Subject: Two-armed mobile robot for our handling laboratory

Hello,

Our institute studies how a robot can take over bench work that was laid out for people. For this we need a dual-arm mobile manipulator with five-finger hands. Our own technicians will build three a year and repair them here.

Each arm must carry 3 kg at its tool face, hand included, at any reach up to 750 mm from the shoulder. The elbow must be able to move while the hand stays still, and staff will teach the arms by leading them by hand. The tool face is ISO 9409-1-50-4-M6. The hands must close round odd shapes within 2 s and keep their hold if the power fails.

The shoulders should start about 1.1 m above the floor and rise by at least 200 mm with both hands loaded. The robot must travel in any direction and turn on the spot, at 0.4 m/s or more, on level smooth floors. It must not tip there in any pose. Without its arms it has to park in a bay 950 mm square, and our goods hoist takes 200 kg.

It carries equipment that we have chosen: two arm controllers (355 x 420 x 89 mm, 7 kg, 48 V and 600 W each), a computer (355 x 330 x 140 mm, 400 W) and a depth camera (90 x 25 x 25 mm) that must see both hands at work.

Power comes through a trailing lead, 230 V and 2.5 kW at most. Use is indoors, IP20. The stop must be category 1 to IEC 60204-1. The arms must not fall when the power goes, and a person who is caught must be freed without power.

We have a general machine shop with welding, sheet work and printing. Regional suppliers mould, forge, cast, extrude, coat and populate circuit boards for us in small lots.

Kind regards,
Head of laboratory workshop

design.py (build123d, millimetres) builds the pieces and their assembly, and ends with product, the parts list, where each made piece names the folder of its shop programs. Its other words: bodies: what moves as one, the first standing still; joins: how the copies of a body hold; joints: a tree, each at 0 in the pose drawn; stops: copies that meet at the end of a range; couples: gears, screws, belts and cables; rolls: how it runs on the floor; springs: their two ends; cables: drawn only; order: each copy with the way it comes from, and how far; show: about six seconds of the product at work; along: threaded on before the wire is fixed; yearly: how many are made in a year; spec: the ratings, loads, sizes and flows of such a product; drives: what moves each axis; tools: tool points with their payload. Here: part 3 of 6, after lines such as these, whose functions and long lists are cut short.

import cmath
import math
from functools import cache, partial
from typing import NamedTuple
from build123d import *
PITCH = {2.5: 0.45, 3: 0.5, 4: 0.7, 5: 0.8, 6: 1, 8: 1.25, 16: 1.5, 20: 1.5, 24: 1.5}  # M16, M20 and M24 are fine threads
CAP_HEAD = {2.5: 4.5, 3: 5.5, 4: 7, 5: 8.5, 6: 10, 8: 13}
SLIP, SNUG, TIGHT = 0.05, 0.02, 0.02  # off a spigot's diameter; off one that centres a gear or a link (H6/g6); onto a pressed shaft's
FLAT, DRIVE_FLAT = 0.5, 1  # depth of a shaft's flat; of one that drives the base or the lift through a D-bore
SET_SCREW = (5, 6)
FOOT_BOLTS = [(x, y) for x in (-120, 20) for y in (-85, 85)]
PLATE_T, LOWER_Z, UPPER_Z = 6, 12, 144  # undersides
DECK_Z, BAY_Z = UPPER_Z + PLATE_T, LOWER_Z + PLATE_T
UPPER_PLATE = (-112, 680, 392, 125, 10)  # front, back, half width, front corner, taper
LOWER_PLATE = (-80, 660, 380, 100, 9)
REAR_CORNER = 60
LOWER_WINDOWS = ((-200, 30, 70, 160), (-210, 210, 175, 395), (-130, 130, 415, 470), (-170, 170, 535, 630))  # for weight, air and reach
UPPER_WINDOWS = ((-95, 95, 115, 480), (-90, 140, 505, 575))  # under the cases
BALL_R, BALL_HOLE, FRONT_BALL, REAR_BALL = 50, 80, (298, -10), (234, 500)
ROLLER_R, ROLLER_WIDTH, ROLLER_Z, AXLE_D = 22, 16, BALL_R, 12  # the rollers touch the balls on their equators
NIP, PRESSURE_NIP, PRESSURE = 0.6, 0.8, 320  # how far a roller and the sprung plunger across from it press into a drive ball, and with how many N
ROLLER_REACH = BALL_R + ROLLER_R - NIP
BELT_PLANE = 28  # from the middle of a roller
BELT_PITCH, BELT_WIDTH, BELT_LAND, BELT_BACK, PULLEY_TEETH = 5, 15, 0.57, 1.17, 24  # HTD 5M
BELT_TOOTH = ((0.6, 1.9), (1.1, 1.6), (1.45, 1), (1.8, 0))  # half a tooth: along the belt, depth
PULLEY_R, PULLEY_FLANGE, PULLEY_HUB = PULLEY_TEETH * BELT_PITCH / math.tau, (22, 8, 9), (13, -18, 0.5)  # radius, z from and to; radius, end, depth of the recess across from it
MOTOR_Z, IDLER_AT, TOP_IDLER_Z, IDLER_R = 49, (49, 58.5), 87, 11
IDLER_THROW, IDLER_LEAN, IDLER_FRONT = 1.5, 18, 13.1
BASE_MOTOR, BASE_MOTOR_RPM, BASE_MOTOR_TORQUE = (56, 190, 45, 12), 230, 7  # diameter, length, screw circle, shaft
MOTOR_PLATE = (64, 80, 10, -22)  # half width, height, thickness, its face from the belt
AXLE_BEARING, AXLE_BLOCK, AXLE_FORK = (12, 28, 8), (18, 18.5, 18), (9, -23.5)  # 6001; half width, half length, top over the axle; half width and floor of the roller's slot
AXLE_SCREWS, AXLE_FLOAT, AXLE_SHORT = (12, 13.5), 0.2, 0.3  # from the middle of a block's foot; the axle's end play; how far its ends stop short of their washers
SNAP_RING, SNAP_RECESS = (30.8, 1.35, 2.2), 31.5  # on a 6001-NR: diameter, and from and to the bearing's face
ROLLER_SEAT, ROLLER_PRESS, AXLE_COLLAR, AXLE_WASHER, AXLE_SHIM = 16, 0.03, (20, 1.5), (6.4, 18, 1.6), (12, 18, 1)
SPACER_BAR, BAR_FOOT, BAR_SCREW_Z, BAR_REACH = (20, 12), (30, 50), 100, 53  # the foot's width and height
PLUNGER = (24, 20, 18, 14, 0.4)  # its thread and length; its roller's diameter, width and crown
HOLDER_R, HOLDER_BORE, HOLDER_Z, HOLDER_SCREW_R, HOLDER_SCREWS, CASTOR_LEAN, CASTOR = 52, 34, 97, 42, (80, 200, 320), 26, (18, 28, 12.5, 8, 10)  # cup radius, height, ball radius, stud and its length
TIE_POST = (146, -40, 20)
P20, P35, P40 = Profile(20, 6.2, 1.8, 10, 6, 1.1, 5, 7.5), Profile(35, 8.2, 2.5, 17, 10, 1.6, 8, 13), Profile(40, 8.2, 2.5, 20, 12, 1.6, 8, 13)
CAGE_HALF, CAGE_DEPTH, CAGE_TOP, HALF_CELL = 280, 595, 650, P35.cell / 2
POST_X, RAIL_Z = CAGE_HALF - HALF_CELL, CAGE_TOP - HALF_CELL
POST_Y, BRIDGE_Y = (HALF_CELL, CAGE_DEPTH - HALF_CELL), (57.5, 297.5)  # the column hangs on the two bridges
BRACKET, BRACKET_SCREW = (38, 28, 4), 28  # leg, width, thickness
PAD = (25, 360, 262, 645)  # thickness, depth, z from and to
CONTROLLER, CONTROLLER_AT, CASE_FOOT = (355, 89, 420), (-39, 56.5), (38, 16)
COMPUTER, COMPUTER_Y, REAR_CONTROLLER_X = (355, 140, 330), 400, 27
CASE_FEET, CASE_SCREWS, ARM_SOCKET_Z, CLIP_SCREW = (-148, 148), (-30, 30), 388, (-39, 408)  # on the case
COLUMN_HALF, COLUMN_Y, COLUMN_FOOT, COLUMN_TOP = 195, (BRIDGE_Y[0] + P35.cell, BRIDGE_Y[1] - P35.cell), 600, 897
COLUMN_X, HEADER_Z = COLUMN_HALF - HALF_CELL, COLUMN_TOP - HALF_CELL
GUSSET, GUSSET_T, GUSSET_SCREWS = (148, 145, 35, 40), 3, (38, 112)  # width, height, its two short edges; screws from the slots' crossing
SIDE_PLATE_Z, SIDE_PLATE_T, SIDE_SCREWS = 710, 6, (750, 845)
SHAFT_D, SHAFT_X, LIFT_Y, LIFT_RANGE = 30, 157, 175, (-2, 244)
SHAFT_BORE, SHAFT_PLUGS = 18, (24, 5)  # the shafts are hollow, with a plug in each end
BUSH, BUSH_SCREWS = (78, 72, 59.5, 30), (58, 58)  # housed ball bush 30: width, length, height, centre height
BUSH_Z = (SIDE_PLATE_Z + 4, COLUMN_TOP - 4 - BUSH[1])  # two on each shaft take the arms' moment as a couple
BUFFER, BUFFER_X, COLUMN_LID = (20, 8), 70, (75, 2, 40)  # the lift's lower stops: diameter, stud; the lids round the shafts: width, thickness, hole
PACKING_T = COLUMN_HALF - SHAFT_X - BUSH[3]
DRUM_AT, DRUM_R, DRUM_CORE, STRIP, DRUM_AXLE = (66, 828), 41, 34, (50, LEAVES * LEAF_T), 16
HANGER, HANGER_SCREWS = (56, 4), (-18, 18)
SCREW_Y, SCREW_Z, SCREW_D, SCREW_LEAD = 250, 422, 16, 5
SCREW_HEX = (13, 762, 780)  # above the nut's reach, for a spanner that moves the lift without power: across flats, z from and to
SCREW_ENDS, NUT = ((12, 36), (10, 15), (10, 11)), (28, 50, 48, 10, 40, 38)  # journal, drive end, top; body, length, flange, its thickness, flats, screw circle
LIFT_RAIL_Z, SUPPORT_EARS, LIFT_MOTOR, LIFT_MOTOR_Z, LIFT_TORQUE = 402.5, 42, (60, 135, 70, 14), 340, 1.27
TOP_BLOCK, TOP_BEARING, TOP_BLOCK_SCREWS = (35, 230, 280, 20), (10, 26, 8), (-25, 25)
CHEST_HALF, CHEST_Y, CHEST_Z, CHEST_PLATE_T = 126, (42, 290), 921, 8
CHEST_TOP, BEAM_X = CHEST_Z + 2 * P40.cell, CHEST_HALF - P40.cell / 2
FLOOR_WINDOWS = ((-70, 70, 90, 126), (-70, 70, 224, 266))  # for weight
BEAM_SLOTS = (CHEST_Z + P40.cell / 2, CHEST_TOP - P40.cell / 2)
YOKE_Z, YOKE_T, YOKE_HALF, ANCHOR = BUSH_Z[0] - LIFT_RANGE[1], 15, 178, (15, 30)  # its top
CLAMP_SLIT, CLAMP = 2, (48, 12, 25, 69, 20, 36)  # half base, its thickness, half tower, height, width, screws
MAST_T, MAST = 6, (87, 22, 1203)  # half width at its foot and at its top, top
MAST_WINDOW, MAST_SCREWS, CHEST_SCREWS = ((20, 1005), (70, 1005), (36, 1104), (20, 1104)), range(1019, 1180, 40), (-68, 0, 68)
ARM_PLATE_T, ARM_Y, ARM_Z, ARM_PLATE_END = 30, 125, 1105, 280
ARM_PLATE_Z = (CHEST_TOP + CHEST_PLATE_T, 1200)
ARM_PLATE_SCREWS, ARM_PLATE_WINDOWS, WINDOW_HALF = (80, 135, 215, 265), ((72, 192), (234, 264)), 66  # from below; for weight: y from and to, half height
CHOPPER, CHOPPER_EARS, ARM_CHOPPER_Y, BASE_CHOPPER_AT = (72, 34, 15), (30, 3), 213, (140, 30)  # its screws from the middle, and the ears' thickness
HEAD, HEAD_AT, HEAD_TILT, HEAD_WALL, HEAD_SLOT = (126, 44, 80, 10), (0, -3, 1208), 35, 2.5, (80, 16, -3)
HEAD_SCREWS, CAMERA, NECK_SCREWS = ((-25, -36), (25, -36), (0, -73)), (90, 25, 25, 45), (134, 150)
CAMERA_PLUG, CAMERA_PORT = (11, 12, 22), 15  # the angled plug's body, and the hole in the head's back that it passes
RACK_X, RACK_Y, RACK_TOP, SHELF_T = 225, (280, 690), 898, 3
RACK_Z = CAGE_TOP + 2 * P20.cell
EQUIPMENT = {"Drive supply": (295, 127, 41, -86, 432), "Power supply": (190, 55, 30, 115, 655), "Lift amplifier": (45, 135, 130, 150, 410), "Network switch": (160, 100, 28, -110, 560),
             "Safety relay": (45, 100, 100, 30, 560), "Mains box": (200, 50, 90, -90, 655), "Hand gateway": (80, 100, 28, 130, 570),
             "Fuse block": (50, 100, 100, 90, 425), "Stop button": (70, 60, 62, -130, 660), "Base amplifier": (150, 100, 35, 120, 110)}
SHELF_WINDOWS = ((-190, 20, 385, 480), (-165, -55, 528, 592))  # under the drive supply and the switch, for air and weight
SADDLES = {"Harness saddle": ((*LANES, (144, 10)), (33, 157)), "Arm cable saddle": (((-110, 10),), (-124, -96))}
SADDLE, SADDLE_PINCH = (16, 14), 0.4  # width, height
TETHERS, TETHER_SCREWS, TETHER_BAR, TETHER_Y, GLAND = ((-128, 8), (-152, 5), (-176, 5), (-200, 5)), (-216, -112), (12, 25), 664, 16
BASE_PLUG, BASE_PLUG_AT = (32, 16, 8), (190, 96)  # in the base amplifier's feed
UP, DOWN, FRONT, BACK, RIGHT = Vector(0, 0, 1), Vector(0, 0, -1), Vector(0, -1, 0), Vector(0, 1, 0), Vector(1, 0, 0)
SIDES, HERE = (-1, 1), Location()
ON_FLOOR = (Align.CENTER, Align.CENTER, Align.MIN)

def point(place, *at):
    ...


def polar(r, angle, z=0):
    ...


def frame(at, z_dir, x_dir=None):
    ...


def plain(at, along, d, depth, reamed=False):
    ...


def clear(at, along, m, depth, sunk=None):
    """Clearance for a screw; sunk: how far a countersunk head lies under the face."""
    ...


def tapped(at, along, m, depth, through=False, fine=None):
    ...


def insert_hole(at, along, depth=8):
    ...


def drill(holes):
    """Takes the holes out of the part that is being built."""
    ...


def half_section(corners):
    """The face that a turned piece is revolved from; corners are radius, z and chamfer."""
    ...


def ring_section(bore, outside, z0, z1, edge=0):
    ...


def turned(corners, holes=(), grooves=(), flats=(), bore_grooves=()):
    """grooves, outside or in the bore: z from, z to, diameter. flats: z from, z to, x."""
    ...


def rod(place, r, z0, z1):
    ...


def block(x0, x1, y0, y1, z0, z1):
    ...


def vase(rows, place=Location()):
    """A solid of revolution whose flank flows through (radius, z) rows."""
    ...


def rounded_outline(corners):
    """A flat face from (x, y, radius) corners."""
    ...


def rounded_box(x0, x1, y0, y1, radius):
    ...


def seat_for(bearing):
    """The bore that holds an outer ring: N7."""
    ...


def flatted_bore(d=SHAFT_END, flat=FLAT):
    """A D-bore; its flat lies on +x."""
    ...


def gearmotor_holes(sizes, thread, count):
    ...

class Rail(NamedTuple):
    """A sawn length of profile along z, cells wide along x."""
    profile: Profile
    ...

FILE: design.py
def rail_section(rail):
    """Its outline, and the hollows in its corners and between its cores."""
    p, half = rail.profile, rail.profile.cell / 2
    slot = [(p.slot / 2, 0), (p.slot / 2, p.lip), (p.wide / 2, p.lip), (p.wide / 2, half - p.web - p.wide / 2), (half - p.deep - p.web, p.deep)]
    slot, outline = [(-u, v) for u, v in slot] + slot[::-1], []
    for turn, centres, out in ((0, rail.cores, half), (90, [0], rail.cells * half), (180, rail.cores, half), (270, [0], rail.cells * half)):
        side = [(centres[0] - half + 1, 0), *((c + u, v) for c in centres for u, v in slot), (centres[-1] + half - 1, 0)]
        outline += [tuple(point(Rot(0, 0, turn), u, v - out, 0))[:2] for u, v in side]
    near, far = p.wide / 2 + 2, half - 2
    hollows = [[(i * (rail.cores[-1] + u), j * v) for u, v in ((near, near), (far, near), (far, far), (near, far))] for i in SIDES for j in SIDES if far - near > 3]
    if rail.cells == 2:
        waist, neck = p.deep, half - p.wide / 2 - 2
        hollows.append([(i * u, j * v) for i, j, order in ((1, -1, 1), (1, 1, -1), (-1, 1, 1), (-1, -1, -1))
                        for u, v in ((neck, far), (neck, half - neck + p.web / 2 - 2), (waist, half - waist - p.web))[::order]])
    return outline, hollows


def rail_holes(rail):
    p = rail.profile
    depth = 3 * p.thread
    ends = [tapped((x, 0, end * rail.length), DOWN if end else UP, p.thread, depth) for end in rail.tapped_ends for x in rail.cores]
    crossing = []
    for z, angle, m in rail.cross_holes:
        out = (rail.cells if angle % 180 == 0 else 1) * p.cell / 2
        crossing += [clear(polar(out, angle, z), -polar(1, angle), m, 2 * out + 1)]
        crossing += [plain(polar(out, angle, z), -polar(1, angle), CAP_HEAD[m] + 1, p.seat)._replace(flat=True)]
    return ends + crossing


def make_rail(rail):
    outline, hollows = rail_section(rail)
    with BuildPart() as piece:
        extrude(Face(Wire.make_polygon(outline), [Wire.make_polygon(h) for h in hollows]), rail.length, dir=UP)
        with Locations(*((x, 0) for x in rail.cores)):
            Hole((rail.profile.thread - PITCH[rail.profile.thread]) / 2, rail.length + 1)
        if rail_holes(rail):
            drill(rail_holes(rail))
    return piece.part


BOTH_ENDS = (0, 1)
RACK_POSTS = (RACK_Y[0] + 35, RACK_Y[1] - P20.cell / 2)
RACK_HEADERS = (RACK_POSTS[0] + 20, RACK_POSTS[1] - 20)
RACK_START = RACK_POSTS[0] - P20.cell / 2

RAILS = {
    "Cage post": Rail(P35, 1, CAGE_TOP - P35.cell - DECK_Z, BOTH_ENDS),
    "Cage left rail": Rail(P35, 1, CAGE_DEPTH, (), (*((y, 270, 8) for y in POST_Y), *((y, 0, 8) for y in BRIDGE_Y))),
    "Cage right rail": Rail(P35, 1, CAGE_DEPTH, (), (*((y, 90, 8) for y in POST_Y), *((y, 0, 8) for y in BRIDGE_Y))),
    "Cage cross rail": Rail(P35, 1, 2 * (CAGE_HALF - P35.cell), BOTH_ENDS),
    "Column front post": Rail(P35, 1, COLUMN_TOP - COLUMN_FOOT, (), ((HEADER_Z - COLUMN_FOOT, 0, 8),)),
    "Column rear post": Rail(P35, 1, COLUMN_TOP - DECK_Z, (0,), ((HEADER_Z - DECK_Z, 0, 8),)),
    "Column header": Rail(P35, 1, 2 * (COLUMN_HALF - P35.cell), BOTH_ENDS),
    "Lift rail": Rail(P35, 1, 2 * COLUMN_HALF, (), tuple((COLUMN_HALF + s * COLUMN_X, 0, 6) for s in SIDES)),
    "Spine": Rail(P40, 2, CHEST_Z - CHEST_PLATE_T - YOKE_Z, BOTH_ENDS),
    "Chest side beam": Rail(P40, 2, CHEST_Y[1] - CHEST_Y[0], (0,)),
    "Chest front beam": Rail(P40, 2, 2 * (CHEST_HALF - P40.cell)),
    "Rack sill": Rail(P20, 2, RACK_Y[1] - RACK_Y[0], (), (*((y - RACK_Y[0], 0, 5) for y in (BRIDGE_Y[1], POST_Y[1])), *((y - RACK_Y[0], 180, 5) for y in RACK_POSTS))),
    "Rack post": Rail(P20, 1, RACK_TOP - P20.cell - RACK_Z, BOTH_ENDS),
    "Rack top rail": Rail(P20, 1, RACK_Y[1] - RACK_START, (), (*((y - RACK_START, 90, 5) for y in RACK_POSTS), *((y - RACK_START, 0, 5) for y in RACK_HEADERS))),
    "Rack cross rail": Rail(P20, 1, 2 * RACK_X - P20.cell, BOTH_ENDS),
}


def slot_nut_holes(p, m):
    return [tapped((0, 0, -p.lip), DOWN, m, (p.deep - p.lip) * 0.7)]


def make_slot_nut(p, m):
    """Lies under the lips of a slot that runs along x; z = 0 is the profile's face."""
    hole, half = slot_nut_holes(p, m)[0], p.wide / 2 - 0.5
    with BuildPart() as nut:
        add(block(-m - 1, m + 1, -half, half, -p.lip, -p.lip - hole.tap_depth))
        chamfer(nut.edges().filter_by(Axis.X).group_by(Axis.Z)[0], 1.4)
        Hole(m / 2)
    return nut.part


def make_corner_bracket():
    """Die-cast; its legs lie on z = 0 and x = 0."""
    leg, width, thick = BRACKET
    with BuildPart() as bracket:
        with BuildSketch(Plane.XZ):
            Polygon((0, 1), (1, 0), (leg, 0), (leg, thick + 2), (leg / 2 + 1, leg / 2 + 1), (thick + 2, leg), (0, leg), align=None)
        extrude(amount=width / 2, both=True)
        add(block(thick, leg, 3 - width / 2, width / 2 - 3, thick, leg), mode=Mode.SUBTRACT)
        for face in (Plane.XY, Plane((0, 0, 0), x_dir=UP, z_dir=RIGHT)):
            extrude(face * rounded_box(HALF_CELL - 3.3, BRACKET_SCREW + 3.3, -3.3, 3.3, 3.2), thick + 1, mode=Mode.SUBTRACT)
    return bracket.part


class Plate(NamedTuple):
    """Cut by laser on z = 0, then drilled."""
    face: Face
    thickness: float
    holes: list


def make_plate(plan):
    plate = plan()
    with BuildPart() as piece:
        extrude(plate.face, plate.thickness, dir=UP)
        if plate.holes:
            drill(plate.holes)
    return piece.part


def opened(face, *openings):
    return Face(face.outer_wire(), [o.outer_wire() for o in openings])


def disc(x, y, d):
    return Face(Wire.make_circle(d / 2, Plane((x, y, 0))))


def through(spots, m, thickness, sunk=None, below=False):
    return [clear((x, y, 0 if below else thickness), UP if below else DOWN, m, thickness + 1, sunk) for x, y in spots]


def mirrored(corners):
    """The whole outline from its right half."""
    return [*corners, *((-x, *rest) for x, *rest in corners[::-1] if x)]


# ================================================================ ball drive
# One belt and motor drive the two rollers along each side of the base. They drive their balls along the line that joins the two,
# in which both have the same speed however the base travels or turns.
BALLS = {f"{end} {side}": Vector(s * x, y, BALL_R) for end, (x, y) in (("front", FRONT_BALL), ("rear", REAR_BALL)) for side, s in (("left", 1), ("right", -1))}


class Belt(NamedTuple):
    """place: on the floor under the motor's axis, x along the belt, y up, z outward."""
    place: Location
    half: float
    balls: tuple  # at its two ends


def belt_between(first, second):
    a, b = (BALLS[name] - UP * BALL_R for name in (first, second))
    along = (b - a).normalized()
    return Belt(frame((a + b) / 2 + along.cross(UP) * BELT_PLANE, along.cross(UP), along), (b - a).length / 2 - ROLLER_REACH, (first, second))


BELTS = {"front": belt_between("front right", "front left"), "rear": belt_between("rear left", "rear right"),
         "left": belt_between("front left", "rear left"), "right": belt_between("rear right", "front right")}
IDLERS = [*(Pos(s * IDLER_AT[0], IDLER_AT[1]) * Rot(0, 0, 90 + IDLER_LEAN * s) for s in SIDES), Pos(0, TOP_IDLER_Z) * Rot(0, 0, 90)]


def roller_places(belt):
    """z points from each roller to its pulley, and y up."""
    return [belt.place * Pos(end * belt.half, ROLLER_Z, -BELT_PLANE) for end in SIDES]


def bar_places():
    """A spacer bar stands across the ball from each roller; y points to the ball."""
    return [frame(Vector(at.X, at.Y, BAY_Z) + out * (BAR_REACH + SPACER_BAR[1] / 2), UP, Vector(-out.Y, out.X, 0))
            for name, at in BALLS.items() for out in (RIGHT * math.copysign(1, at.X), FRONT if "front" in name else BACK)]


@cache
def belt_path(half):
    """The wheels in the belt's order (centre, pitch radius, minus under the belt's back), and where the belt meets and leaves each."""
    idler = -IDLER_R - BELT_BACK
    wheels = [(complex(half, ROLLER_Z), PULLEY_R), (complex(0, TOP_IDLER_Z), IDLER_R + BELT_LAND + BELT_TOOTH[0][1]), (complex(-half, ROLLER_Z), PULLEY_R),
              (complex(-IDLER_AT[0], IDLER_AT[1]), idler), (complex(0, MOTOR_Z), PULLEY_R), (complex(*IDLER_AT), idler)]
    headings = [cmath.phase(b - a) - math.asin((q - r) / abs(b - a)) for (a, r), (b, q) in zip(wheels, wheels[1:] + wheels[:1])]
    spans, start = [], 0
    for k, (centre, r) in enumerate(wheels):
        wrap = ((headings[k] - headings[k - 1]) * math.copysign(1, r)) % math.tau * abs(r)
        onward, q = wheels[(k + 1) % len(wheels)]
        run = math.sqrt(abs(onward - centre) ** 2 - (q - r) ** 2)
        spans.append((start, centre, r, headings[k - 1], wrap))
        start += wrap + run
    return spans, start


def belt_point(half, s, outward):
    spans, length = belt_path(half)
    start, centre, r, heading, wrap = [span for span in spans if span[0] <= s % length][-1]
    along = s % length - start
    ahead = cmath.rect(1, heading + min(along, wrap) / r)
    spot = centre - 1j * ahead * (r + outward) + ahead * max(0, along - wrap)
    return spot.real, spot.imag


def belt_teeth(half):
    return round(belt_path(half)[1] / BELT_PITCH)


def pulley_turn(half, wheel):
    """Degrees from x to a tooth in the middle of the belt's wrap."""
    spans, length = belt_path(half)
    start, centre, _, _, wrap = spans[wheel]
    pitch = length / belt_teeth(half)
    return math.degrees(cmath.phase(complex(*belt_point(half, round((start + wrap / 2) / pitch) * pitch, 0)) - centre))


def make_belt(half):
    spans, length = belt_path(half)
    tooth = [(-u, depth) for u, depth in BELT_TOOTH[::-1]] + list(BELT_TOOTH)
    inside = [belt_point(half, k * length / belt_teeth(half) + u, -BELT_LAND - depth) for k in range(belt_teeth(half)) for u, depth in tooth]
    back = []
    for (start, *_, wrap), end in zip(spans, [span[0] for span in spans[1:]] + [length]):
        spots = [belt_point(half, s, BELT_BACK) for s in (start, start + wrap / 2, start + wrap, end)]
        back += [Edge.make_three_point_arc(*spots[:3]), Edge.make_line(*spots[2:])]
    with BuildPart() as belt:
        extrude(Face(Wire(back), [Wire.make_polygon(inside)]), BELT_WIDTH / 2, dir=UP, both=True)
    return belt.part


PULLEY_SCREW = tapped((PULLEY_HUB[0], 0, (PULLEY_HUB[1] - PULLEY_FLANGE[2]) / 2), -RIGHT, SET_SCREW[0], PULLEY_HUB[0] - AXLE_D / 2 + DRIVE_FLAT)


def make_pulley():
    (flange, inner, outer), (hub, end, recess) = PULLEY_FLANGE, PULLEY_HUB
    groove = [(-u - 0.15, depth * 1.08) for u, depth in BELT_TOOTH[::-1]] + [(u + 0.15, depth * 1.08) for u, depth in BELT_TOOTH]
    teeth = [polar(PULLEY_R - BELT_LAND - 0.02 - depth, math.degrees((k * BELT_PITCH + u) / PULLEY_R), -inner) for k in range(PULLEY_TEETH) for u, depth in groove]
    with BuildPart() as pulley:
        extrude(Face(Wire.make_polygon(teeth)), 2 * inner, dir=UP)
        add([rod(Location(), flange, inner, outer), rod(Location(), flange, -outer, -inner), rod(Location(), hub, end, -outer)])
        extrude(Pos(0, 0, end) * flatted_bore(AXLE_D, DRIVE_FLAT), outer - end, dir=UP, mode=Mode.SUBTRACT)
        add(rod(Location(), hub, outer - recess, outer), mode=Mode.SUBTRACT)
        add(rod(frame(PULLEY_SCREW.at, PULLEY_SCREW.along), PULLEY_SCREW.tap / 2, -1, PULLEY_SCREW.tap_depth + 1), mode=Mode.SUBTRACT)
    return pulley.part


def make_idler():
    flange, inner, outer, bore = IDLER_R + 3, *PULLEY_FLANGE[1:], AXLE_D / 2 + 0.03
    return turned([(bore, -outer), (flange, -outer), (flange, -inner), (IDLER_R, -inner), (IDLER_R, inner), (flange, inner), (flange, outer), (bore, outer)])


IDLER_SCREW = clear((IDLER_THROW, 0, IDLER_FRONT), DOWN, 6, IDLER_FRONT - MOTOR_PLATE[3] + 1)


def make_idler_sleeve():
    """Turned by its hexagon it tensions the belt to 240 N a run, once the plungers are set; its screw then clamps it."""
    outer = PULLEY_FLANGE[2] + 0.1
    with BuildPart() as sleeve:
        add([rod(Location(), 9, MOTOR_PLATE[3], -outer), rod(Location(), AXLE_D / 2, -outer, outer)])
        with BuildSketch(Plane.XY.offset(outer)):
            RegularPolygon(7, 6, major_radius=False)
        extrude(amount=IDLER_FRONT - outer)
        drill([IDLER_SCREW])
    return sleeve.part


def roller_section():
    return ring_section(ROLLER_SEAT, 2 * ROLLER_R, -ROLLER_WIDTH / 2, ROLLER_WIDTH / 2, 0.5)


def make_drive_roller():
    """Presses on the ball, between the two bearings of its axle."""
    return turned(roller_section())


AXLE_SHOULDER, AXLE_ENDS = AXLE_BLOCK[1] - AXLE_BEARING[2], (-AXLE_BLOCK[1], BELT_PLANE - PULLEY_HUB[1])  # the ends: where the two washers lie
AXLE_HOLES = [tapped((0, 0, z - s * AXLE_SHORT), DOWN * s, 6, 12) for z, s in zip(AXLE_ENDS, SIDES)]
AXLE_FLAT = (AXLE_BLOCK[1] + AXLE_SHIM[2] / 2, AXLE_ENDS[1], AXLE_D / 2 - DRIVE_FLAT - 0.015)


def axle_section():
    (back, front), half, (collar, thick) = (h.at.Z for h in AXLE_HOLES), ROLLER_WIDTH / 2, AXLE_COLLAR
    journal, seat, end = (AXLE_D + 0.01) / 2, (ROLLER_SEAT + ROLLER_PRESS) / 2, (AXLE_D - 0.03) / 2
    return [(0, back), (journal, back, 0.5), (journal, -AXLE_SHOULDER), (seat, -AXLE_SHOULDER, 0.3), (seat, half), (collar / 2, half), (collar / 2, half + thick), (seat, half + thick),
            (seat, AXLE_SHOULDER), (journal, AXLE_SHOULDER), (journal, AXLE_BLOCK[1]), (end, AXLE_FLAT[0]), (end, front, 0.5), (0, front)]


def make_roller_axle():
    """Each end screw clamps one inner ring on its own shoulder, the front one through pulley and shim, so that no screw's force crosses the balls."""
    return turned(axle_section(), AXLE_HOLES, flats=[AXLE_FLAT])


def make_washer(bore, outside, thickness):
    return turned(ring_section(bore, outside, 0, thickness))


def axle_block_holes():
    x, z = AXLE_SCREWS
    return [tapped((i * x, BAY_Z - ROLLER_Z, j * z), BACK, 5, 12) for i in SIDES for j in SIDES]


AXLE_RECESSES = {-1: SNAP_RING[2], 1: SNAP_RING[2] + AXLE_FLOAT}  # depth, by side


def make_axle_block():
    """A fork, bored through both cheeks in one pass; each holds one of the roller's bearings by its snap ring."""
    (half, length, top), (slot, floor), seat, recess = AXLE_BLOCK, AXLE_FORK, seat_for(AXLE_BEARING) / 2, SNAP_RECESS / 2
    with BuildPart() as piece:
        add(block(-half, half, BAY_Z - ROLLER_Z, top, -length, length))
        add(block(-half, half, floor, top, -slot, slot), mode=Mode.SUBTRACT)
        for s, depth in AXLE_RECESSES.items():
            bore = [(0, length), (recess + 0.6, length), (recess, length - 0.6), (recess, length - depth), (seat + 0.3, length - depth), (seat, length - depth - 0.3), (seat, 0), (0, 0)]
            revolve(half_section([(r, s * z) for r, z in bore]), Axis.Z, mode=Mode.SUBTRACT)
        drill(axle_block_holes())
    return piece.part


def motor_plate_place(belt):
    return belt.place * Pos(0, 0, MOTOR_PLATE[3] - MOTOR_PLATE[2])


def motor_plate():
    half, height, thick, _ = MOTOR_PLATE
    face = rounded_outline(mirrored([(half, BAY_Z, 0), (half, IDLER_AT[1] + 9, 4), (12, BAY_Z + height, 4)]))
    return Plate(opened(face, disc(0, MOTOR_Z, 20)), thick,
                 [*through([(h.at.X, h.at.Y + MOTOR_Z) for h in gearmotor_holes(BASE_MOTOR, 5, 4)], 5, thick, 0), *(tapped(point(idler, IDLER_THROW, 0, thick), DOWN, 6, thick, True) for idler in IDLERS),
                  *(tapped((s * (half - 16), BAY_Z, thick / 2), BACK, 5, 13) for s in SIDES)])


def spacer_bar_holes():
    height, half = UPPER_Z - BAY_Z, SPACER_BAR[1] / 2
    return [tapped((0, 0, 0), UP, 6, 14), tapped((0, 0, height), DOWN, 6, 14), tapped((0, half, BALL_R - BAY_Z), FRONT, PLUNGER[0], SPACER_BAR[1], True),
            tapped((0, -half, BAR_SCREW_Z - BAY_Z), BACK, 5, SPACER_BAR[1], True)]


def make_spacer_bar():
    with BuildPart() as bar:
        Box(*SPACER_BAR, UPPER_Z - BAY_Z, align=ON_FLOOR)
        Box(BAR_FOOT[0], SPACER_BAR[1], BAR_FOOT[1], align=ON_FLOOR)
        drill(spacer_bar_holes())
    return bar.part


def make_pressure_plunger():
    """A crowned roller on disc springs in a threaded sleeve, which is turned in from outside until its slot lies level. The roller's two halves turn apart, and so roll
    round a ball that spins under them; roller and sleeve drawn as one."""
    (m, length, d, width, crown), reach = PLUNGER, BAR_REACH - BALL_R + PRESSURE_NIP
    axis, edges = frame((0, 0, reach - d / 2), RIGHT, UP), [(d / 2 - crown, s * width / 2) for s in SIDES]
    with BuildPart() as unit:
        revolve(half_section([(0, -length), (m / 2, -length, 1), (m / 2, 0, 0.5), (0, 0)]), Axis.Z)
        add(vase([edges[0], (d / 2, 0), edges[1]], axis))
        add([block(-0.15, 0.15, -d / 2, d / 2, 0, d), block(-m, m, -1, 1, -length, 2 - length)], mode=Mode.SUBTRACT)
    return unit.part


def castor_places():
    """From the ball's centre; z points into the holder."""
    return [Rot(0, 0, a + 60) * Rot(0, CASTOR_LEAN, 0) * Pos(0, 0, BALL_R + CASTOR[1]) for a in HOLDER_SCREWS]


def holder_section():
    """From the ball's centre: a dish whose cone carries the three castors."""
    seat, low, top = BALL_R + CASTOR[1] - 1, HOLDER_Z - BALL_R, UPPER_Z - BALL_R
    cone = lambda r: (r, (seat - r * math.sin(math.radians(CASTOR_LEAN))) / math.cos(math.radians(CASTOR_LEAN)))
    return [(HOLDER_BORE / 2, top, 0.5), cone(HOLDER_BORE / 2), cone(HOLDER_R - 2), (HOLDER_R - 2, low), (HOLDER_R, low, 0.5), (HOLDER_R, top, 0.5)]


def holder_holes():
    return [*(tapped(polar(HOLDER_SCREW_R, a, UPPER_Z - BALL_R), DOWN, 6, 13) for a in HOLDER_SCREWS),
            *(h.seen_from(p) for p in castor_places() for h in (plain((0, 0, -1), UP, 17, 1)._replace(flat=True), tapped((0, 0, 0), UP, CASTOR[3], CASTOR[4] + 1)))]


def make_ball_holder():
    return turned(holder_section(), holder_holes())


def make_ball_castor():
    cup, height, r, m, stud = CASTOR
    with BuildPart() as castor:
        revolve(half_section([(0, stud), (m / 2, stud, 0.5), (m / 2, 0), (m, 0), (m, -4), (cup, -4, 2), (cup, 6 - height, 2), (0, 6 - height)]), Axis.Z)
        with Locations((0, 0, r - height)):
            Sphere(r)
    return castor.part


def make_drive_ball():
    with BuildPart() as wheel:
        Sphere(BALL_R)
    return wheel.part


def make_tie_post():
    with BuildPart() as post:
        with BuildSketch():
            RegularPolygon(4, 6, major_radius=False)
        extrude(amount=TIE_POST[2])
        Hole(2)
    return post.part


def holder_place(name):
    """The holders are turned so that their screws miss the cage's posts."""
    return Pos(BALLS[name]) * Rot(0, 0, 0 if "left" in name else -100)


def base_outline(sizes):
    front, back, half, corner, taper = sizes
    slope = math.tan(math.radians(taper))
    nose = half - corner + corner * math.tan(math.radians(45 + taper / 2))
    return rounded_outline(mirrored([(nose, front, corner), (nose - slope * (back - front), back, REAR_CORNER)]))


def spots(places):
    return [(p.X, p.Y) for p in places]


def lower_plate_screws():
    """By what they hold: thread and places."""
    blocks = [h.seen_from(p).at for b in BELTS.values() for p in roller_places(b) for h in axle_block_holes()]
    plates = [h.seen_from(motor_plate_place(b)).at for b in BELTS.values() for h in motor_plate().holes[-2:]]
    return {"bars": (6, spots(p.position for p in bar_places())), "blocks": (5, spots(blocks)), "plates": (5, spots(plates)),
            "posts": (4, [(s * TIE_POST[0], TIE_POST[1]) for s in SIDES]), "amplifier": (4, equipment_spots("Base amplifier"))}


def lower_plate():
    return Plate(opened(base_outline(LOWER_PLATE), *(disc(at.X, at.Y, BALL_HOLE) for at in BALLS.values()), *(rounded_box(*w, 25) for w in LOWER_WINDOWS)), PLATE_T,
                 [*(h for m, at in lower_plate_screws().values() for h in through(at, m, PLATE_T, 0, True)),
                  *(tapped(point(Pos(*BASE_CHOPPER_AT, PLATE_T), h.at.X, 0), DOWN, 4, PLATE_T, True) for h in CHOPPER_HOLES)])


CASE_PLACES = [Pos(*CONTROLLER_AT, DECK_Z + CASE_FOOT[1]), Pos(REAR_CONTROLLER_X, CAGE_DEPTH - CONTROLLER_AT[1], DECK_Z + CASE_FOOT[1]) * Rot(0, 0, 180), Pos(0, COMPUTER_Y, DECK_Z + CASE_FOOT[1])]
CASE_HOLES = [tapped((x, y, 0), UP, 5, 10) for x in CASE_FEET for y in CASE_SCREWS]
BASE_CABLE_HOLE, EARTH_STUD = (125, 135, 24), (-90, 640)  # x, y and diameter


def upper_plate_screws():
    """By what they hold: thread, places, and whether they come from below."""
    return {"posts": (8, [(s * x, y) for s in SIDES for x, y in ((POST_X, POST_Y[0]), (POST_X, POST_Y[1]), (COLUMN_X, COLUMN_Y[1]))], True),
            "cases": (5, spots(h.seen_from(p).at for p in CASE_PLACES for h in CASE_HOLES), True),
            "tether": (6, [(x, TETHER_Y) for x in TETHER_SCREWS], True),
            "holders": (6, spots(h.seen_from(holder_place(name)).at for name in BALLS for h in holder_holes()[:3]), False),
            "bars": (6, spots(p.position for p in bar_places()), False)}


def upper_plate():
    brackets = [tapped((s * (CAGE_HALF - P35.cell - BRACKET_SCREW), POST_Y[0], PLATE_T), DOWN, 6, PLATE_T, True) for s in SIDES]
    return Plate(opened(base_outline(UPPER_PLATE), disc(*BASE_CABLE_HOLE), *(rounded_box(*w, 25) for w in UPPER_WINDOWS)), PLATE_T,
                 [*(h for m, at, below in upper_plate_screws().values() for h in through(at, m, PLATE_T, 0, below)), *brackets, tapped((*EARTH_STUD, PLATE_T), DOWN, 5, PLATE_T, True)])


def make_earth_lug():
    with BuildPart() as lug:
        add([rod(Location(), 5, 0, 0.8), block(-2.2, 2.2, 0, 14, 0, 0.8), rod(frame((0, 0, 2.4), BACK), 2.1, 7, 14)])
        Hole(2.65)
    return lug.part


def saddle_holes(name):
    return [clear((x, 0, SADDLE[1]), DOWN, 6, SADDLE[1] + 1) for x in SADDLES[name][1]]


def make_saddle(name):
    """Pinches its cables on the face that it is screwed to."""
    (lanes, (first, last)), (width, height) = SADDLES[name], SADDLE
    with BuildPart() as saddle:
        extrude(rounded_box(first - width / 2, last + width / 2, -width / 2, width / 2, 3), height, dir=UP)
        for x, d in lanes:
            add([rod(frame((x, 0, d / 2 - SADDLE_PINCH), BACK), d / 2, -width, width), block(x - d / 2, x + d / 2, -width, width, -1, d / 2 - SADDLE_PINCH)], mode=Mode.SUBTRACT)
        drill(saddle_holes(name))
    return saddle.part


TETHER_ENDS = (TETHER_SCREWS[0] - 8, TETHER_SCREWS[1] + 8)


def tether_bar_holes():
    thick, height = TETHER_BAR
    return [*(tapped((x, thick / 2, height / 2), FRONT, GLAND, thick, True) for x, _ in TETHERS), *(tapped((x, 0, 0), UP, 6, 12) for x in TETHER_SCREWS)]


def make_tether_bar():
    thick, height = TETHER_BAR
    with BuildPart() as bar:
        add(block(*TETHER_ENDS, -thick / 2, thick / 2, 0, height))
        drill(tether_bar_holes())
    return bar.part


def make_gland(d):
    with BuildPart() as gland:
        revolve(half_section([(0, -TETHER_BAR[0]), (GLAND / 2, -TETHER_BAR[0], 0.8), (GLAND / 2, 16), (9, 16), (9, 22, 3), (0, 22)]), Axis.Z)
        with BuildSketch(Plane.XY, Plane.XY.offset(11)):
            RegularPolygon(9.5, 6, major_radius=False)
        extrude(amount=5)
        Hole(d / 2)
    return gland.part


CHOPPER_HOLES = [clear((s * CHOPPER_EARS[0], 0, CHOPPER_EARS[1]), DOWN, 4, CHOPPER_EARS[1] + 1) for s in SIDES]
CHOPPER_BODY = CHOPPER_EARS[0] - 6  # half its length


def make_chopper():
    """Burns the energy that braking motors feed back; it is cooled by the plate that it is screwed to."""
    length, width, height = CHOPPER
    with BuildPart() as chopper:
        extrude(rounded_box(-length / 2, length / 2, -width / 2, width / 2, 4), CHOPPER_EARS[1], dir=UP)
        extrude(rounded_box(-CHOPPER_BODY, CHOPPER_BODY, -width / 2, width / 2, 2), height, dir=UP)
        drill(CHOPPER_HOLES)
    return chopper.part


def make_base_plug():
    """A mated pair."""
    with BuildPart() as plug:
        Box(*BASE_PLUG, align=ON_FLOOR)
        chamfer(plug.edges().filter_by(Axis.X).group_by(Axis.Y)[0], 2)
    return plug.part


def make_grommet():
    r = BASE_CABLE_HOLE[2] / 2
    return turned([(r - 3, -2, 1), (r + 1.2, -2, 0.5), (r + 1.2, 0), (r, 0), (r, PLATE_T), (r + 3, PLATE_T), (r + 3, PLATE_T + 2, 0.5), (r - 3, PLATE_T + 2, 1)])


# ================================================================ cage and column
def side_pad():
    thick, depth, low, top = PAD
    return Plate(rounded_box(0, depth, low, top, 2), thick, [])


CLIP_HOLE = tapped((CONTROLLER[0] / 2, *CLIP_SCREW), -RIGHT, 4, 9)


def make_case(sizes, controller):
    """A sheet-metal case, standing on its side; fans and sockets are on +x."""
    width, depth, height = sizes
    panel = Plane.YZ.offset(width / 2)
    with BuildPart() as case:
        Box(width, depth, height, align=ON_FLOOR)
        fillet(case.edges().filter_by(Axis.X), 1.5)
        with BuildSketch(panel), Locations(*((0, z) for z in ((90, 290) if controller else (230,)))):
            for r in range(36, 10, -6):
                Circle(r)
                Circle(r - 3.5, mode=Mode.SUBTRACT)
        extrude(amount=-1.5, mode=Mode.SUBTRACT)
        with BuildSketch(panel), Locations((0, 25), (-20, 165), (0, 165), (20, 165)):
            Rectangle(14, 16)  # mains, network and stop circuit
        extrude(amount=-2, mode=Mode.SUBTRACT)
        with Locations((width / 2 - 12, -depth / 2, height / 2)):
            Box(0.8, 1, height, mode=Mode.SUBTRACT)  # the seam between lid and panel
        if controller:
            add([block(-45, 45, 4 - depth / 2, 14 - depth / 2, -14, -8), *(block(s * 45, s * 35, 4 - depth / 2, 14 - depth / 2, -8, 0) for s in SIDES)])  # carrying handle
            drill([CLIP_HOLE, plain((width / 2, 0, ARM_SOCKET_Z), -RIGHT, 20, 12)])
        drill(CASE_HOLES)
    return case.part


def make_straight_plug():
    return turned([(0, -10), (10, -10, 0.5), (10, 0), (13, 0), (13, 26, 1), (11, 26), (11, 50), (12.5, 50), (12.5, 64, 1), (9, 64), (9, 72, 2), (0, 72)])


def case_foot():
    return Plate(rounded_box(-CASE_FOOT[0] / 2, CASE_FOOT[0] / 2, -CONTROLLER[1] / 2, CONTROLLER[1] / 2, 2), CASE_FOOT[1], through([(0, y) for y in CASE_SCREWS], 5, CASE_FOOT[1]))


CLIP_RISE = CAGE_TOP - P35.cell - DECK_Z - CASE_FOOT[1] - CLIP_SCREW[1]
CLIP_HOLES = [clear((4, 0, 0), -RIGHT, 4, 5), clear((16, 0, CLIP_RISE - 4), UP, 6, 5)]


def make_case_clip():
    """Steadies a controller's top against the rail over it."""
    with BuildPart() as clip:
        add([block(0, 4, -8, 8, -8, CLIP_RISE), block(0, 24, -8, 8, CLIP_RISE - 4, CLIP_RISE)])
        fillet(clip.edges().filter_by(Axis.Y).group_by(Axis.X)[1].sort_by(Axis.Z)[-1], 3)
        drill(CLIP_HOLES)
    return clip.part


def gusset():
    """From the column's top corner, x along the header and y down the post."""
    width, height, end, foot = GUSSET
    face = rounded_outline([(0, 0, 3), (width, 0, 5), (width, end, 5), (foot, height, 5), (0, height, 5)])
    return Plate(face, GUSSET_T, through([spot for d in GUSSET_SCREWS for spot in ((HALF_CELL + d, HALF_CELL), (HALF_CELL, HALF_CELL + d))], 6, GUSSET_T))


BUSH_HOLES = [tapped((LIFT_Y + i * BUSH_SCREWS[0] / 2, (BUSH[1] + j * BUSH_SCREWS[1]) / 2, 0), DOWN, 8, 18) for i in SIDES for j in SIDES]
BUSH_SPOTS = [(h.at.X, z + h.at.Y) for z in BUSH_Z for h in BUSH_HOLES]


def side_plate():
    """x and y are the product's y and z."""
    face = rounded_box(COLUMN_Y[0] - HALF_CELL, COLUMN_Y[1] + HALF_CELL, SIDE_PLATE_Z, COLUMN_TOP, 4)
    return Plate(face, SIDE_PLATE_T, [*through([(y, z) for y in COLUMN_Y for z in SIDE_SCREWS], 6, SIDE_PLATE_T), *through(BUSH_SPOTS, 8, SIDE_PLATE_T)])


def bush_packing():
    face = rounded_box(LIFT_Y - BUSH[0] / 2, LIFT_Y + BUSH[0] / 2, SIDE_PLATE_Z, COLUMN_TOP, 3)
    return Plate(opened(face, rounded_box(LIFT_Y - 17, LIFT_Y + 17, SIDE_PLATE_Z + 14, COLUMN_TOP - 14, 6)), PACKING_T, through(BUSH_SPOTS, 8, PACKING_T))


def column_lid():
    """From the guide shaft's axis, x outward."""
    (width, thick, hole), edge, half = COLUMN_LID, COLUMN_HALF - SHAFT_X, (COLUMN_Y[1] - COLUMN_Y[0]) / 2
    face = rounded_box(edge - width, edge, -half - HALF_CELL, half + HALF_CELL, 3)
    return Plate(opened(face, disc(0, 0, hole)), thick, through([(edge - 52, s * half) for s in SIDES], 6, thick))


def make_housed_bush():
    width, length, height, centre = BUSH
    outline = mirrored([(width / 2, 0), (width / 2, -22), (width / 2 - 2, -24), (width / 2 - 2, -26), (width / 2, -28), (width / 2, 10 - height), (width / 2 - 14, 10 - height), (width / 2 - 22, -height)])
    with BuildPart() as bush:
        extrude(Face(Wire.make_polygon([(LIFT_Y + u, 0, v) for u, v in outline])), length, dir=BACK)
        add(rod(frame((LIFT_Y, 0, -centre), BACK), SHAFT_D / 2 + 0.03, 0, length), mode=Mode.SUBTRACT)
        drill(BUSH_HOLES)
    return bush.part


SHAFT_HOLES = [tapped((0, 0, 0), UP, 8, SHAFT_PLUGS[0])]


def make_guide_shaft():
    length, (low, high) = CHEST_TOP - 8 - YOKE_Z, SHAFT_PLUGS
    return turned([(0, 0), (SHAFT_D / 2, 0, 1), (SHAFT_D / 2, length, 1), (0, length), (0, length - high), (SHAFT_BORE / 2, length - high), (SHAFT_BORE / 2, low), (0, low)], SHAFT_HOLES)


def make_lift_buffer():
    (d, length), height = BUFFER, CHEST_Z - CHEST_PLATE_T + LIFT_RANGE[0] - COLUMN_TOP
    return turned([(0, -length), (3, -length, 0.5), (3, 0), (d / 2, 0), (d / 2, height, 1), (0, height)])


def drum_hanger():
    """From the drum's axis."""
    half, top = HANGER[0] / 2, COLUMN_TOP - DRUM_AT[1]
    face = rounded_outline(mirrored([(half, -half, half - 1), (half, top, 2)]))
    return Plate(face, HANGER[1], [*through([(x, top - HALF_CELL) for x in HANGER_SCREWS], 6, HANGER[1]), *through([(0, 0)], 8, HANGER[1])])


AXLE_SPAN = (COLUMN_Y[0] + HALF_CELL + HANGER[1] - LIFT_Y, COLUMN_Y[1] - HALF_CELL - HANGER[1] - LIFT_Y)
DRUM_HALF = STRIP[0] / 2 + 3
DRUM_AXLE_HOLES = [tapped((0, 0, z), DOWN * s, 8, 16) for z, s in zip(AXLE_SPAN, SIDES)]


def drum_axle_section():
    r = (DRUM_AXLE - SLIP) / 2
    return [(0, AXLE_SPAN[0]), (r + 3, AXLE_SPAN[0], 0.5), (r + 3, -DRUM_HALF), (r, -DRUM_HALF), (r, AXLE_SPAN[1], 0.5), (0, AXLE_SPAN[1])]


def make_drum_axle():
    return turned(drum_axle_section(), DRUM_AXLE_HOLES)


def drum_sleeve_section():
    return ring_section(DRUM_AXLE, DRUM_AXLE + 6, DRUM_HALF + 0.3, AXLE_SPAN[1], 0.4)


def make_drum_sleeve():
    return turned(drum_sleeve_section())


def make_balancer_drum():
    """A constant-force spring's coil on its drum, with the drum's bearings."""
    bore, half = DRUM_AXLE / 2, STRIP[0] / 2
    return turned([(bore, -DRUM_HALF), (bore + 4, -DRUM_HALF), (bore + 4, -half - 1), (DRUM_CORE, -half - 1), (DRUM_CORE, -half), (DRUM_R, -half), (DRUM_R, half), (DRUM_CORE, half),
                   (DRUM_CORE, half + 1), (bore + 4, half + 1), (bore + 4, DRUM_HALF), (bore, DRUM_HALF)])


STRIP_X, STRIP_SCREWS = DRUM_AT[0] + DRUM_R, (-10, 10)


def make_balancer_strip():
    with BuildPart() as strip:
        add(block(0, STRIP[1], -STRIP[0] / 2, STRIP[0] / 2, 5, DRUM_AT[1] - YOKE_Z))
        drill([clear((0, y, ANCHOR[1] - 8), RIGHT, 5, STRIP[1] + 1) for y in STRIP_SCREWS])
    return strip.part


def anchor_holes():
    return [*(tapped((0, y, ANCHOR[1] - 8), -RIGHT, 5, ANCHOR[0], True) for y in STRIP_SCREWS), *(tapped((-ANCHOR[0] / 2, y, 0), UP, 6, 12) for y in STRIP_SCREWS)]


def make_strip_anchor():
    with BuildPart() as anchor:
        add(block(-ANCHOR[0], 0, -STRIP[0] / 2, STRIP[0] / 2, 0, ANCHOR[1]))
        drill(anchor_holes())
    return anchor.part


# ---------------------------------------------------------------- the lift's drive, about the screw's axis
SCREW_TOP = COLUMN_TOP - P35.cell - TOP_BLOCK[3]
NUT_SCREWS = [tuple(polar(NUT[5] / 2, a))[:2] for a in (45, 135, 225, 315)]
LIFT_MOTOR_SCREWS = [polar(LIFT_MOTOR[2] / 2, a, LIFT_MOTOR_Z) for a in (45, 135, 225, 315)]
SUPPORT_HOLES = [tapped(at, UP, 5, 11) for at in LIFT_MOTOR_SCREWS]

SUPPORT_BACK = BRIDGE_Y[1] - HALF_CELL - SCREW_Y


def make_ball_screw():
    (journal, long), (end, short), (top, stub) = SCREW_ENDS
    (across, z0, z1), low = SCREW_HEX, SCREW_Z - long - short
    blank = turned([(0, low), (end / 2, low, 0.5), (end / 2, SCREW_Z - long), (journal / 2, SCREW_Z - long, 0.5), (journal / 2, SCREW_Z), (SCREW_D / 2, SCREW_Z, 0.8),
                    (SCREW_D / 2, SCREW_TOP, 0.8), (top / 2, SCREW_TOP), (top / 2, SCREW_TOP + stub, 0.5), (0, SCREW_TOP + stub)], flats=[(low, SCREW_Z - long, end / 2 - DRIVE_FLAT)])
    with BuildPart() as spindle:
        add(blank)
        with BuildSketch(Plane.XY.offset(z0)):
            Circle(SCREW_D / 2 + 1)
            RegularPolygon(across / 2, 6, major_radius=False, mode=Mode.SUBTRACT)
        extrude(amount=z1 - z0, mode=Mode.SUBTRACT)
    return spindle.part


def make_ball_nut():
    body, length, flange, thick, flats, _ = NUT
    with BuildPart() as nut:
        revolve(half_section([(SCREW_D / 2 + 0.2, -thick), (flange / 2, -thick), (flange / 2, 0), (body / 2 - 0.02, 0), (body / 2 - 0.02, length - thick, 0.8), (SCREW_D / 2 + 0.2, length - thick)]), Axis.Z)
        Box(flange, flats, 2 * length, mode=Mode.INTERSECT)
        drill([clear((x, y, 0), DOWN, 5, thick + 1) for x, y in NUT_SCREWS])
    return nut.part


def make_screw_support():
    """Fixed bearing unit with the motor's bracket."""
    half, top = LIFT_MOTOR[0] / 2, SCREW_Z - 2
    with BuildPart() as support:
        add([block(-half, half, -half, SUPPORT_BACK, LIFT_MOTOR_Z, top), block(-SUPPORT_EARS - 9, SUPPORT_EARS + 9, SUPPORT_BACK - 12, SUPPORT_BACK, LIFT_RAIL_Z - 12, LIFT_RAIL_Z + 12)])
        add([block(-18, 18, -half, 18, LIFT_MOTOR_Z + 10, top - 32), rod(Location(), 25, LIFT_MOTOR_Z, LIFT_MOTOR_Z + 10), rod(Location(), 10.03, top - 33, top), rod(Location(), 12.03, top - 24, top - 8)], mode=Mode.SUBTRACT)
        drill([*SUPPORT_HOLES, *(clear((s * SUPPORT_EARS, SUPPORT_BACK - 12, LIFT_RAIL_Z), BACK, 6, 13) for s in SIDES)])
    return support.part


def make_support_sleeve():
    """The inner rings and the lock nut of that unit."""
    top = SCREW_Z - 2
    return turned([(SCREW_ENDS[0][0] / 2, top - 32), (10, top - 32), (10, top - 23.95), (12, top - 23.95), (12, top - 8.05), (10, top - 8.05), (10, SCREW_Z), (SCREW_ENDS[0][0] / 2, SCREW_Z)])


FLAT_TO_FRONT = Rot(0, 0, -90)
COUPLING_HOLES = [tapped((0, -15, LIFT_MOTOR_Z + z), BACK, SET_SCREW[0], 15 - shaft / 2 + DRIVE_FLAT) for z, shaft in ((19.5, LIFT_MOTOR[3]), (39, SCREW_ENDS[1][0]))]


def make_coupling():
    low, meet = LIFT_MOTOR_Z + 14, LIFT_MOTOR_Z + 29
    waist = [(15, meet - 4), (14, meet - 4), (14, meet + 4), (15, meet + 4)]
    with BuildPart() as coupling:
        revolve(half_section([(0, low), (15, low, 0.5), *waist, (15, meet + 16, 0.5), (0, meet + 16)]), Axis.Z)
        for shaft, along in ((LIFT_MOTOR[3], DOWN), (SCREW_ENDS[1][0], UP)):
            extrude(Pos(0, 0, meet) * FLAT_TO_FRONT * flatted_bore(shaft, DRIVE_FLAT), 16, dir=along, mode=Mode.SUBTRACT)
        add([rod(frame(h.at, h.along), h.tap / 2, -1, h.tap_depth + 1) for h in COUPLING_HOLES], mode=Mode.SUBTRACT)
    return coupling.part


def make_lift_motor():
    side, length, _, shaft = LIFT_MOTOR
    with BuildPart() as motor:
        extrude(rounded_box(-side / 2, side / 2, -side / 2, side / 2, 3), 7, dir=DOWN)
        with BuildSketch(Plane.XY.offset(-7)):
            Rectangle(side, side)
            with PolarLocations(side / 2 * math.sqrt(2), 4, start_angle=45):
                Circle(14, mode=Mode.SUBTRACT)
        extrude(amount=7 - length)
        add([rod(Location(), 24.95, 0, 3), block(-12, 12, -side / 2 - 10, 0, -length + 8, -length + 60)])
        add([rod(Location(), shaft / 2 + 0.03, -shaft, 3), rod(Location(), shaft / 2 + 2, -2 * shaft - 0.2, 0.2 - shaft)], mode=Mode.SUBTRACT)
        drill([clear((at.X, at.Y, 0), DOWN, 5, 8) for at in LIFT_MOTOR_SCREWS])
    return motor.part


def top_block_holes():
    return [clear((x, COLUMN_Y[1] - SCREW_Y, 0), UP, 6, TOP_BLOCK[3] + 1) for x in TOP_BLOCK_SCREWS]


def make_screw_top_block():
    (half, front, back, thick), outside, width = TOP_BLOCK, seat_for(TOP_BEARING), TOP_BEARING[2]
    with BuildPart() as piece:
        add(block(-half, half, front - SCREW_Y, back - SCREW_Y, 0, thick))
        revolve(half_section([(0, 0), (outside / 2 + 0.4, 0), (outside / 2, 0.4), (outside / 2, width), (outside / 2 - 2, width), (outside / 2 - 2, thick), (0, thick)]), Axis.Z, mode=Mode.SUBTRACT)
        drill(top_block_holes())
    return piece.part


# ================================================================ carriage
SPINE_SPOTS = [(0, LIFT_Y + y) for y in RAILS["Spine"].cores]


def yoke():
    front, back, tongue = LIFT_Y - P40.cell, LIFT_Y + P40.cell, NUT[2] / 2 + 4
    face = rounded_outline(mirrored([(P40.cell, front, 10), (YOKE_HALF, front + 18, 8), (YOKE_HALF, back - 18, 8), (tongue + 10, back, 10), (tongue, SCREW_Y + 24, 8)]))
    anchors = [(s * (STRIP_X + h.at.X), LIFT_Y + h.at.Y) for s in SIDES for h in anchor_holes()[2:]]
    return Plate(opened(face, disc(0, SCREW_Y, NUT[0] + 0.6)), YOKE_T,
                 [*through([*SPINE_SPOTS, *((s * SHAFT_X, LIFT_Y) for s in SIDES)], 8, YOKE_T, below=True), *through(anchors, 6, YOKE_T, below=True),
                  *(tapped((x, SCREW_Y + y, 0), UP, 5, YOKE_T, True) for x, y in NUT_SCREWS)])


FRONT_SLOT_Y = CHEST_Y[0] + P40.cell / 2
BEAM_SPOTS = [*((s * BEAM_X, y) for s in SIDES for y in (FRONT_SLOT_Y, CHEST_Y[1] - P40.cell / 2)), *((x * 0.75, FRONT_SLOT_Y) for x in CHEST_SCREWS if x)]


def chest_floor():
    return Plate(opened(rounded_box(-CHEST_HALF, CHEST_HALF, *CHEST_Y, 2), *(rounded_box(*w, 10) for w in FLOOR_WINDOWS)), CHEST_PLATE_T,
                 [*through(BEAM_SPOTS, 6, CHEST_PLATE_T, below=True), *through(SPINE_SPOTS, 8, CHEST_PLATE_T)])


def chest_deck():
    return Plate(rounded_box(-CHEST_HALF, CHEST_HALF, *CHEST_Y, 2), CHEST_PLATE_T,
                 [*through(BEAM_SPOTS, 6, CHEST_PLATE_T, 0), *through([(0, y) for y in ARM_PLATE_SCREWS], 8, CHEST_PLATE_T, 0, True)])


def mast():
    """The chest's front and the head's mast in one; x and y are the product's x and z."""
    foot, top, height = MAST
    face = rounded_outline(mirrored([(CHEST_HALF, CHEST_Z, 3), (CHEST_HALF, CHEST_TOP, 3), (foot, CHEST_TOP, 8), (top, height, 3)]))
    windows = [rounded_outline([(s * x, z, 6) for x, z in MAST_WINDOW]) for s in SIDES]
    return Plate(opened(face, *windows), MAST_T, [*through([(x, z) for x in CHEST_SCREWS for z in BEAM_SLOTS], 6, MAST_T),
                                                  *through([*((s * BEAM_X, z) for s in SIDES for z in BEAM_SLOTS), *((0, z) for z in MAST_SCREWS)], 8, MAST_T)])


def arm_plate_face():
    """x and y are the product's y and z."""
    return opened(rounded_box(CHEST_Y[0], ARM_PLATE_END, *ARM_PLATE_Z, 2), *(rounded_box(*ys, ARM_Z - WINDOW_HALF, ARM_Z + WINDOW_HALF, 12) for ys in ARM_PLATE_WINDOWS))


def arm_plate_holes():
    middle = ARM_PLATE_T / 2
    return [*(tapped((ARM_Y - x, ARM_Z + y, ARM_PLATE_T), DOWN, 8, ARM_PLATE_T, True) for x, y in FOOT_BOLTS), *(tapped((CHEST_Y[0], z, middle), RIGHT, 8, 16) for z in MAST_SCREWS),
            *(tapped((y, ARM_PLATE_Z[0], middle), BACK, 8, 19) for y in ARM_PLATE_SCREWS), *(tapped((y, ARM_PLATE_Z[1], middle), FRONT, 5, 13) for y in NECK_SCREWS),
            *(tapped((ARM_CHOPPER_Y, ARM_Z + h.at.X, face * ARM_PLATE_T), DOWN if face else UP, 4, 9) for h in CHOPPER_HOLES for face in BOTH_ENDS)]


def make_arm_plate():
    """Both arms' feet are screwed to it, and it cools their brake choppers."""
    with BuildPart() as plate:
        extrude(arm_plate_face(), ARM_PLATE_T, dir=UP)
        drill(arm_plate_holes())
    return plate.part


CLAMP_BORE = SHAFT_X - CHEST_HALF


def clamp_face():
    half, base, tower, height, _, _ = CLAMP
    return rounded_outline(mirrored([(half, 0, 1), (half, base, 1), (tower, base, 5.5), (tower, height, 3)]))


def clamp_holes():
    _, base, tower, height, width, screws = CLAMP
    pinch = Vector(tower, height - 11, width / 2)
    return [*(clear((s * screws, base, width / 2), FRONT, 6, base + 1) for s in SIDES), clear(pinch, -RIGHT, 6, tower), plain(pinch, -RIGHT, 11, 7)._replace(flat=True),
            tapped(pinch - RIGHT * (tower + 1), -RIGHT, 6, tower - 1, True)]


def make_shaft_clamp():
    with BuildPart() as clamp:
        extrude(clamp_face(), CLAMP[4], dir=UP)
        add([rod(Pos(0, CLAMP_BORE), SHAFT_D / 2 + 0.01, 0, CLAMP[4]), block(-CLAMP_SLIT / 2, CLAMP_SLIT / 2, CLAMP_BORE, CLAMP[3], 0, CLAMP[4])], mode=Mode.SUBTRACT)
        drill(clamp_holes())
    return clamp.part


# ================================================================ head (z out of its face, y up)
HEAD_PLACE = Pos(HEAD_AT) * Rot(90 + HEAD_TILT, 0, 0)
CAMERA_BACK = -HEAD_WALL - 0.5 - CAMERA[2]
CAMERA_SOCKET, CAMERA_LEAD_X = Pos(CAMERA[0] / 2, HEAD_SLOT[2], CAMERA_BACK + 8), (CAMERA[0] + CAMERA_PLUG[0]) / 2
CAMERA_HOLES = [tapped((s * CAMERA[3] / 2, HEAD_SLOT[2], CAMERA_BACK), UP, 3, 5) for s in SIDES]


def head_outline(inset, z):
    width, height, _, corner = HEAD
    return Pos(0, 0, z) * rounded_box(inset - width / 2, width / 2 - inset, inset - height / 2, height / 2 - inset, corner - inset)


def head_shell_holes():
    return [clear((x, HEAD[1] / 2, z), FRONT, 3, HEAD_WALL + 1, 0) for x, z in HEAD_SCREWS]


def make_head_shell():
    with BuildPart() as shell:
        extrude(head_outline(0, 0), HEAD[2], dir=DOWN)
        fillet(shell.faces().sort_by(Axis.Z)[-1].edges(), 4)
        extrude(head_outline(HEAD_WALL, -HEAD_WALL), HEAD[2], dir=DOWN, mode=Mode.SUBTRACT)
        with BuildSketch(), Locations((0, HEAD_SLOT[2])):
            SlotOverall(*HEAD_SLOT[:2])
        extrude(amount=-HEAD_WALL, mode=Mode.SUBTRACT)
        drill(head_shell_holes())
    return shell.part


def head_mount_holes():
    return [insert_hole((x, HEAD[1] / 2 - HEAD_WALL - 0.2, z), FRONT) for x, z in HEAD_SCREWS]


NECK_HOLES = [clear((0, y, ARM_PLATE_Z[1] + 6), DOWN, 5, 7) for y in NECK_SCREWS]


def make_head_mount():
    """The head's back, the camera's seat and the neck, in one."""
    depth, top, upright = HEAD[2], HEAD[1] / 2 - HEAD_WALL - 0.2, HEAD_PLACE.inverse()
    edge, half = point(HEAD_PLACE, 0, -HEAD[1] / 2, -depth - 0.2), ARM_PLATE_T / 2
    crest, floor, end = point(HEAD_PLACE, 0, -4, -depth - 1), ARM_PLATE_Z[1], NECK_SCREWS[1] + 10
    neck = Face(Wire.make_polygon([(-half, y, z) for y, z in ((edge.Y, floor), (end, floor), (end, floor + 6), (edge.Y + 45, floor + 6), (crest.Y, crest.Z), (edge.Y, edge.Z))]))
    with BuildPart() as mount:
        extrude(head_outline(0, -depth - 0.2), 3, dir=DOWN)
        extrude(head_outline(HEAD_WALL + 0.2, -depth - 1), 3, dir=UP)
        add([block(-32, 32, -12, top, -depth, CAMERA_BACK), upright * Solid.extrude(neck, (2 * half, 0, 0))])
        add(block(-28, 28, -13, top - 12, -depth + 2, CAMERA_BACK - 4), mode=Mode.SUBTRACT)
        add([rod(Pos(h.at.X, h.at.Y), 3.5, -depth - 6, -depth + 3) for h in CAMERA_HOLES] + [rod(Pos(CAMERA_LEAD_X, HEAD_SLOT[2]), CAMERA_PORT / 2, -depth - 6, -depth + 3)], mode=Mode.SUBTRACT)
        drill([*head_mount_holes(), *(clear(h.at, DOWN, 3, 5) for h in CAMERA_HOLES), *(h.seen_from(upright) for h in NECK_HOLES)])
    return mount.part


def make_camera():
    width, height, depth, _ = CAMERA
    with BuildPart() as camera:
        with BuildSketch(Plane.XY.offset(CAMERA_BACK)), Locations((0, HEAD_SLOT[2])):
            SlotOverall(width, height)
        extrude(amount=depth)
        with Locations(*((x, HEAD_SLOT[2], CAMERA_BACK + depth) for x in (-32, -11, 18, 33))):
            Cylinder(4, 1, mode=Mode.SUBTRACT)  # lenses and projector
        add(CAMERA_SOCKET * usb_shell(), mode=Mode.SUBTRACT)
        drill(CAMERA_HOLES)
    return camera.part


def usb_shell():
    """USB-C: 8.25 x 2.4, 6.5 deep."""
    return Solid.extrude(Plane.YZ * rounded_box(-4.125, 4.125, -1.2, 1.2, 1.1), (-6.5, 0, 0))


def make_camera_plug():
    out, width, length = CAMERA_PLUG
    with BuildPart() as plug:
        extrude(Pos(0, 0, 3.5) * rounded_box(0, out, -width / 2, width / 2, 1.8), length, dir=DOWN)
        add(usb_shell())
    return plug.part


# ================================================================ equipment rack
SHELF_SCREWS, ON_SHELF = [(s * RACK_X, y) for s in SIDES for y in (360, 640)], list(EQUIPMENT)[:-2]


def equipment_holes(name):
    width, depth = EQUIPMENT[name][:2]
    return [tapped((s * (width / 2 - max(10, round(width / 10))), s * (depth / 2 - 10), 0), UP, 4, 8) for s in SIDES]


def equipment_spots(name):
    return spots(h.at + Vector(EQUIPMENT[name][3:]) for h in equipment_holes(name))


def shelf():
    half, (front, back), notch = RACK_X + P20.cell / 2, RACK_POSTS, P20.cell / 2 + 1
    face = rounded_outline(mirrored([(half, front + notch, 2), (half, back - notch, 2), (RACK_X - notch, back - notch, 2), (RACK_X - notch, RACK_Y[1], 2)]))
    return Plate(opened(face, *(disc(s * RACK_X, POST_Y[1], 11) for s in SIDES), *(rounded_box(*w, 10) for w in SHELF_WINDOWS)), SHELF_T,
                 [*through(SHELF_SCREWS, 4, SHELF_T), *(h for name in ON_SHELF for h in through(equipment_spots(name), 4, SHELF_T, below=True))])
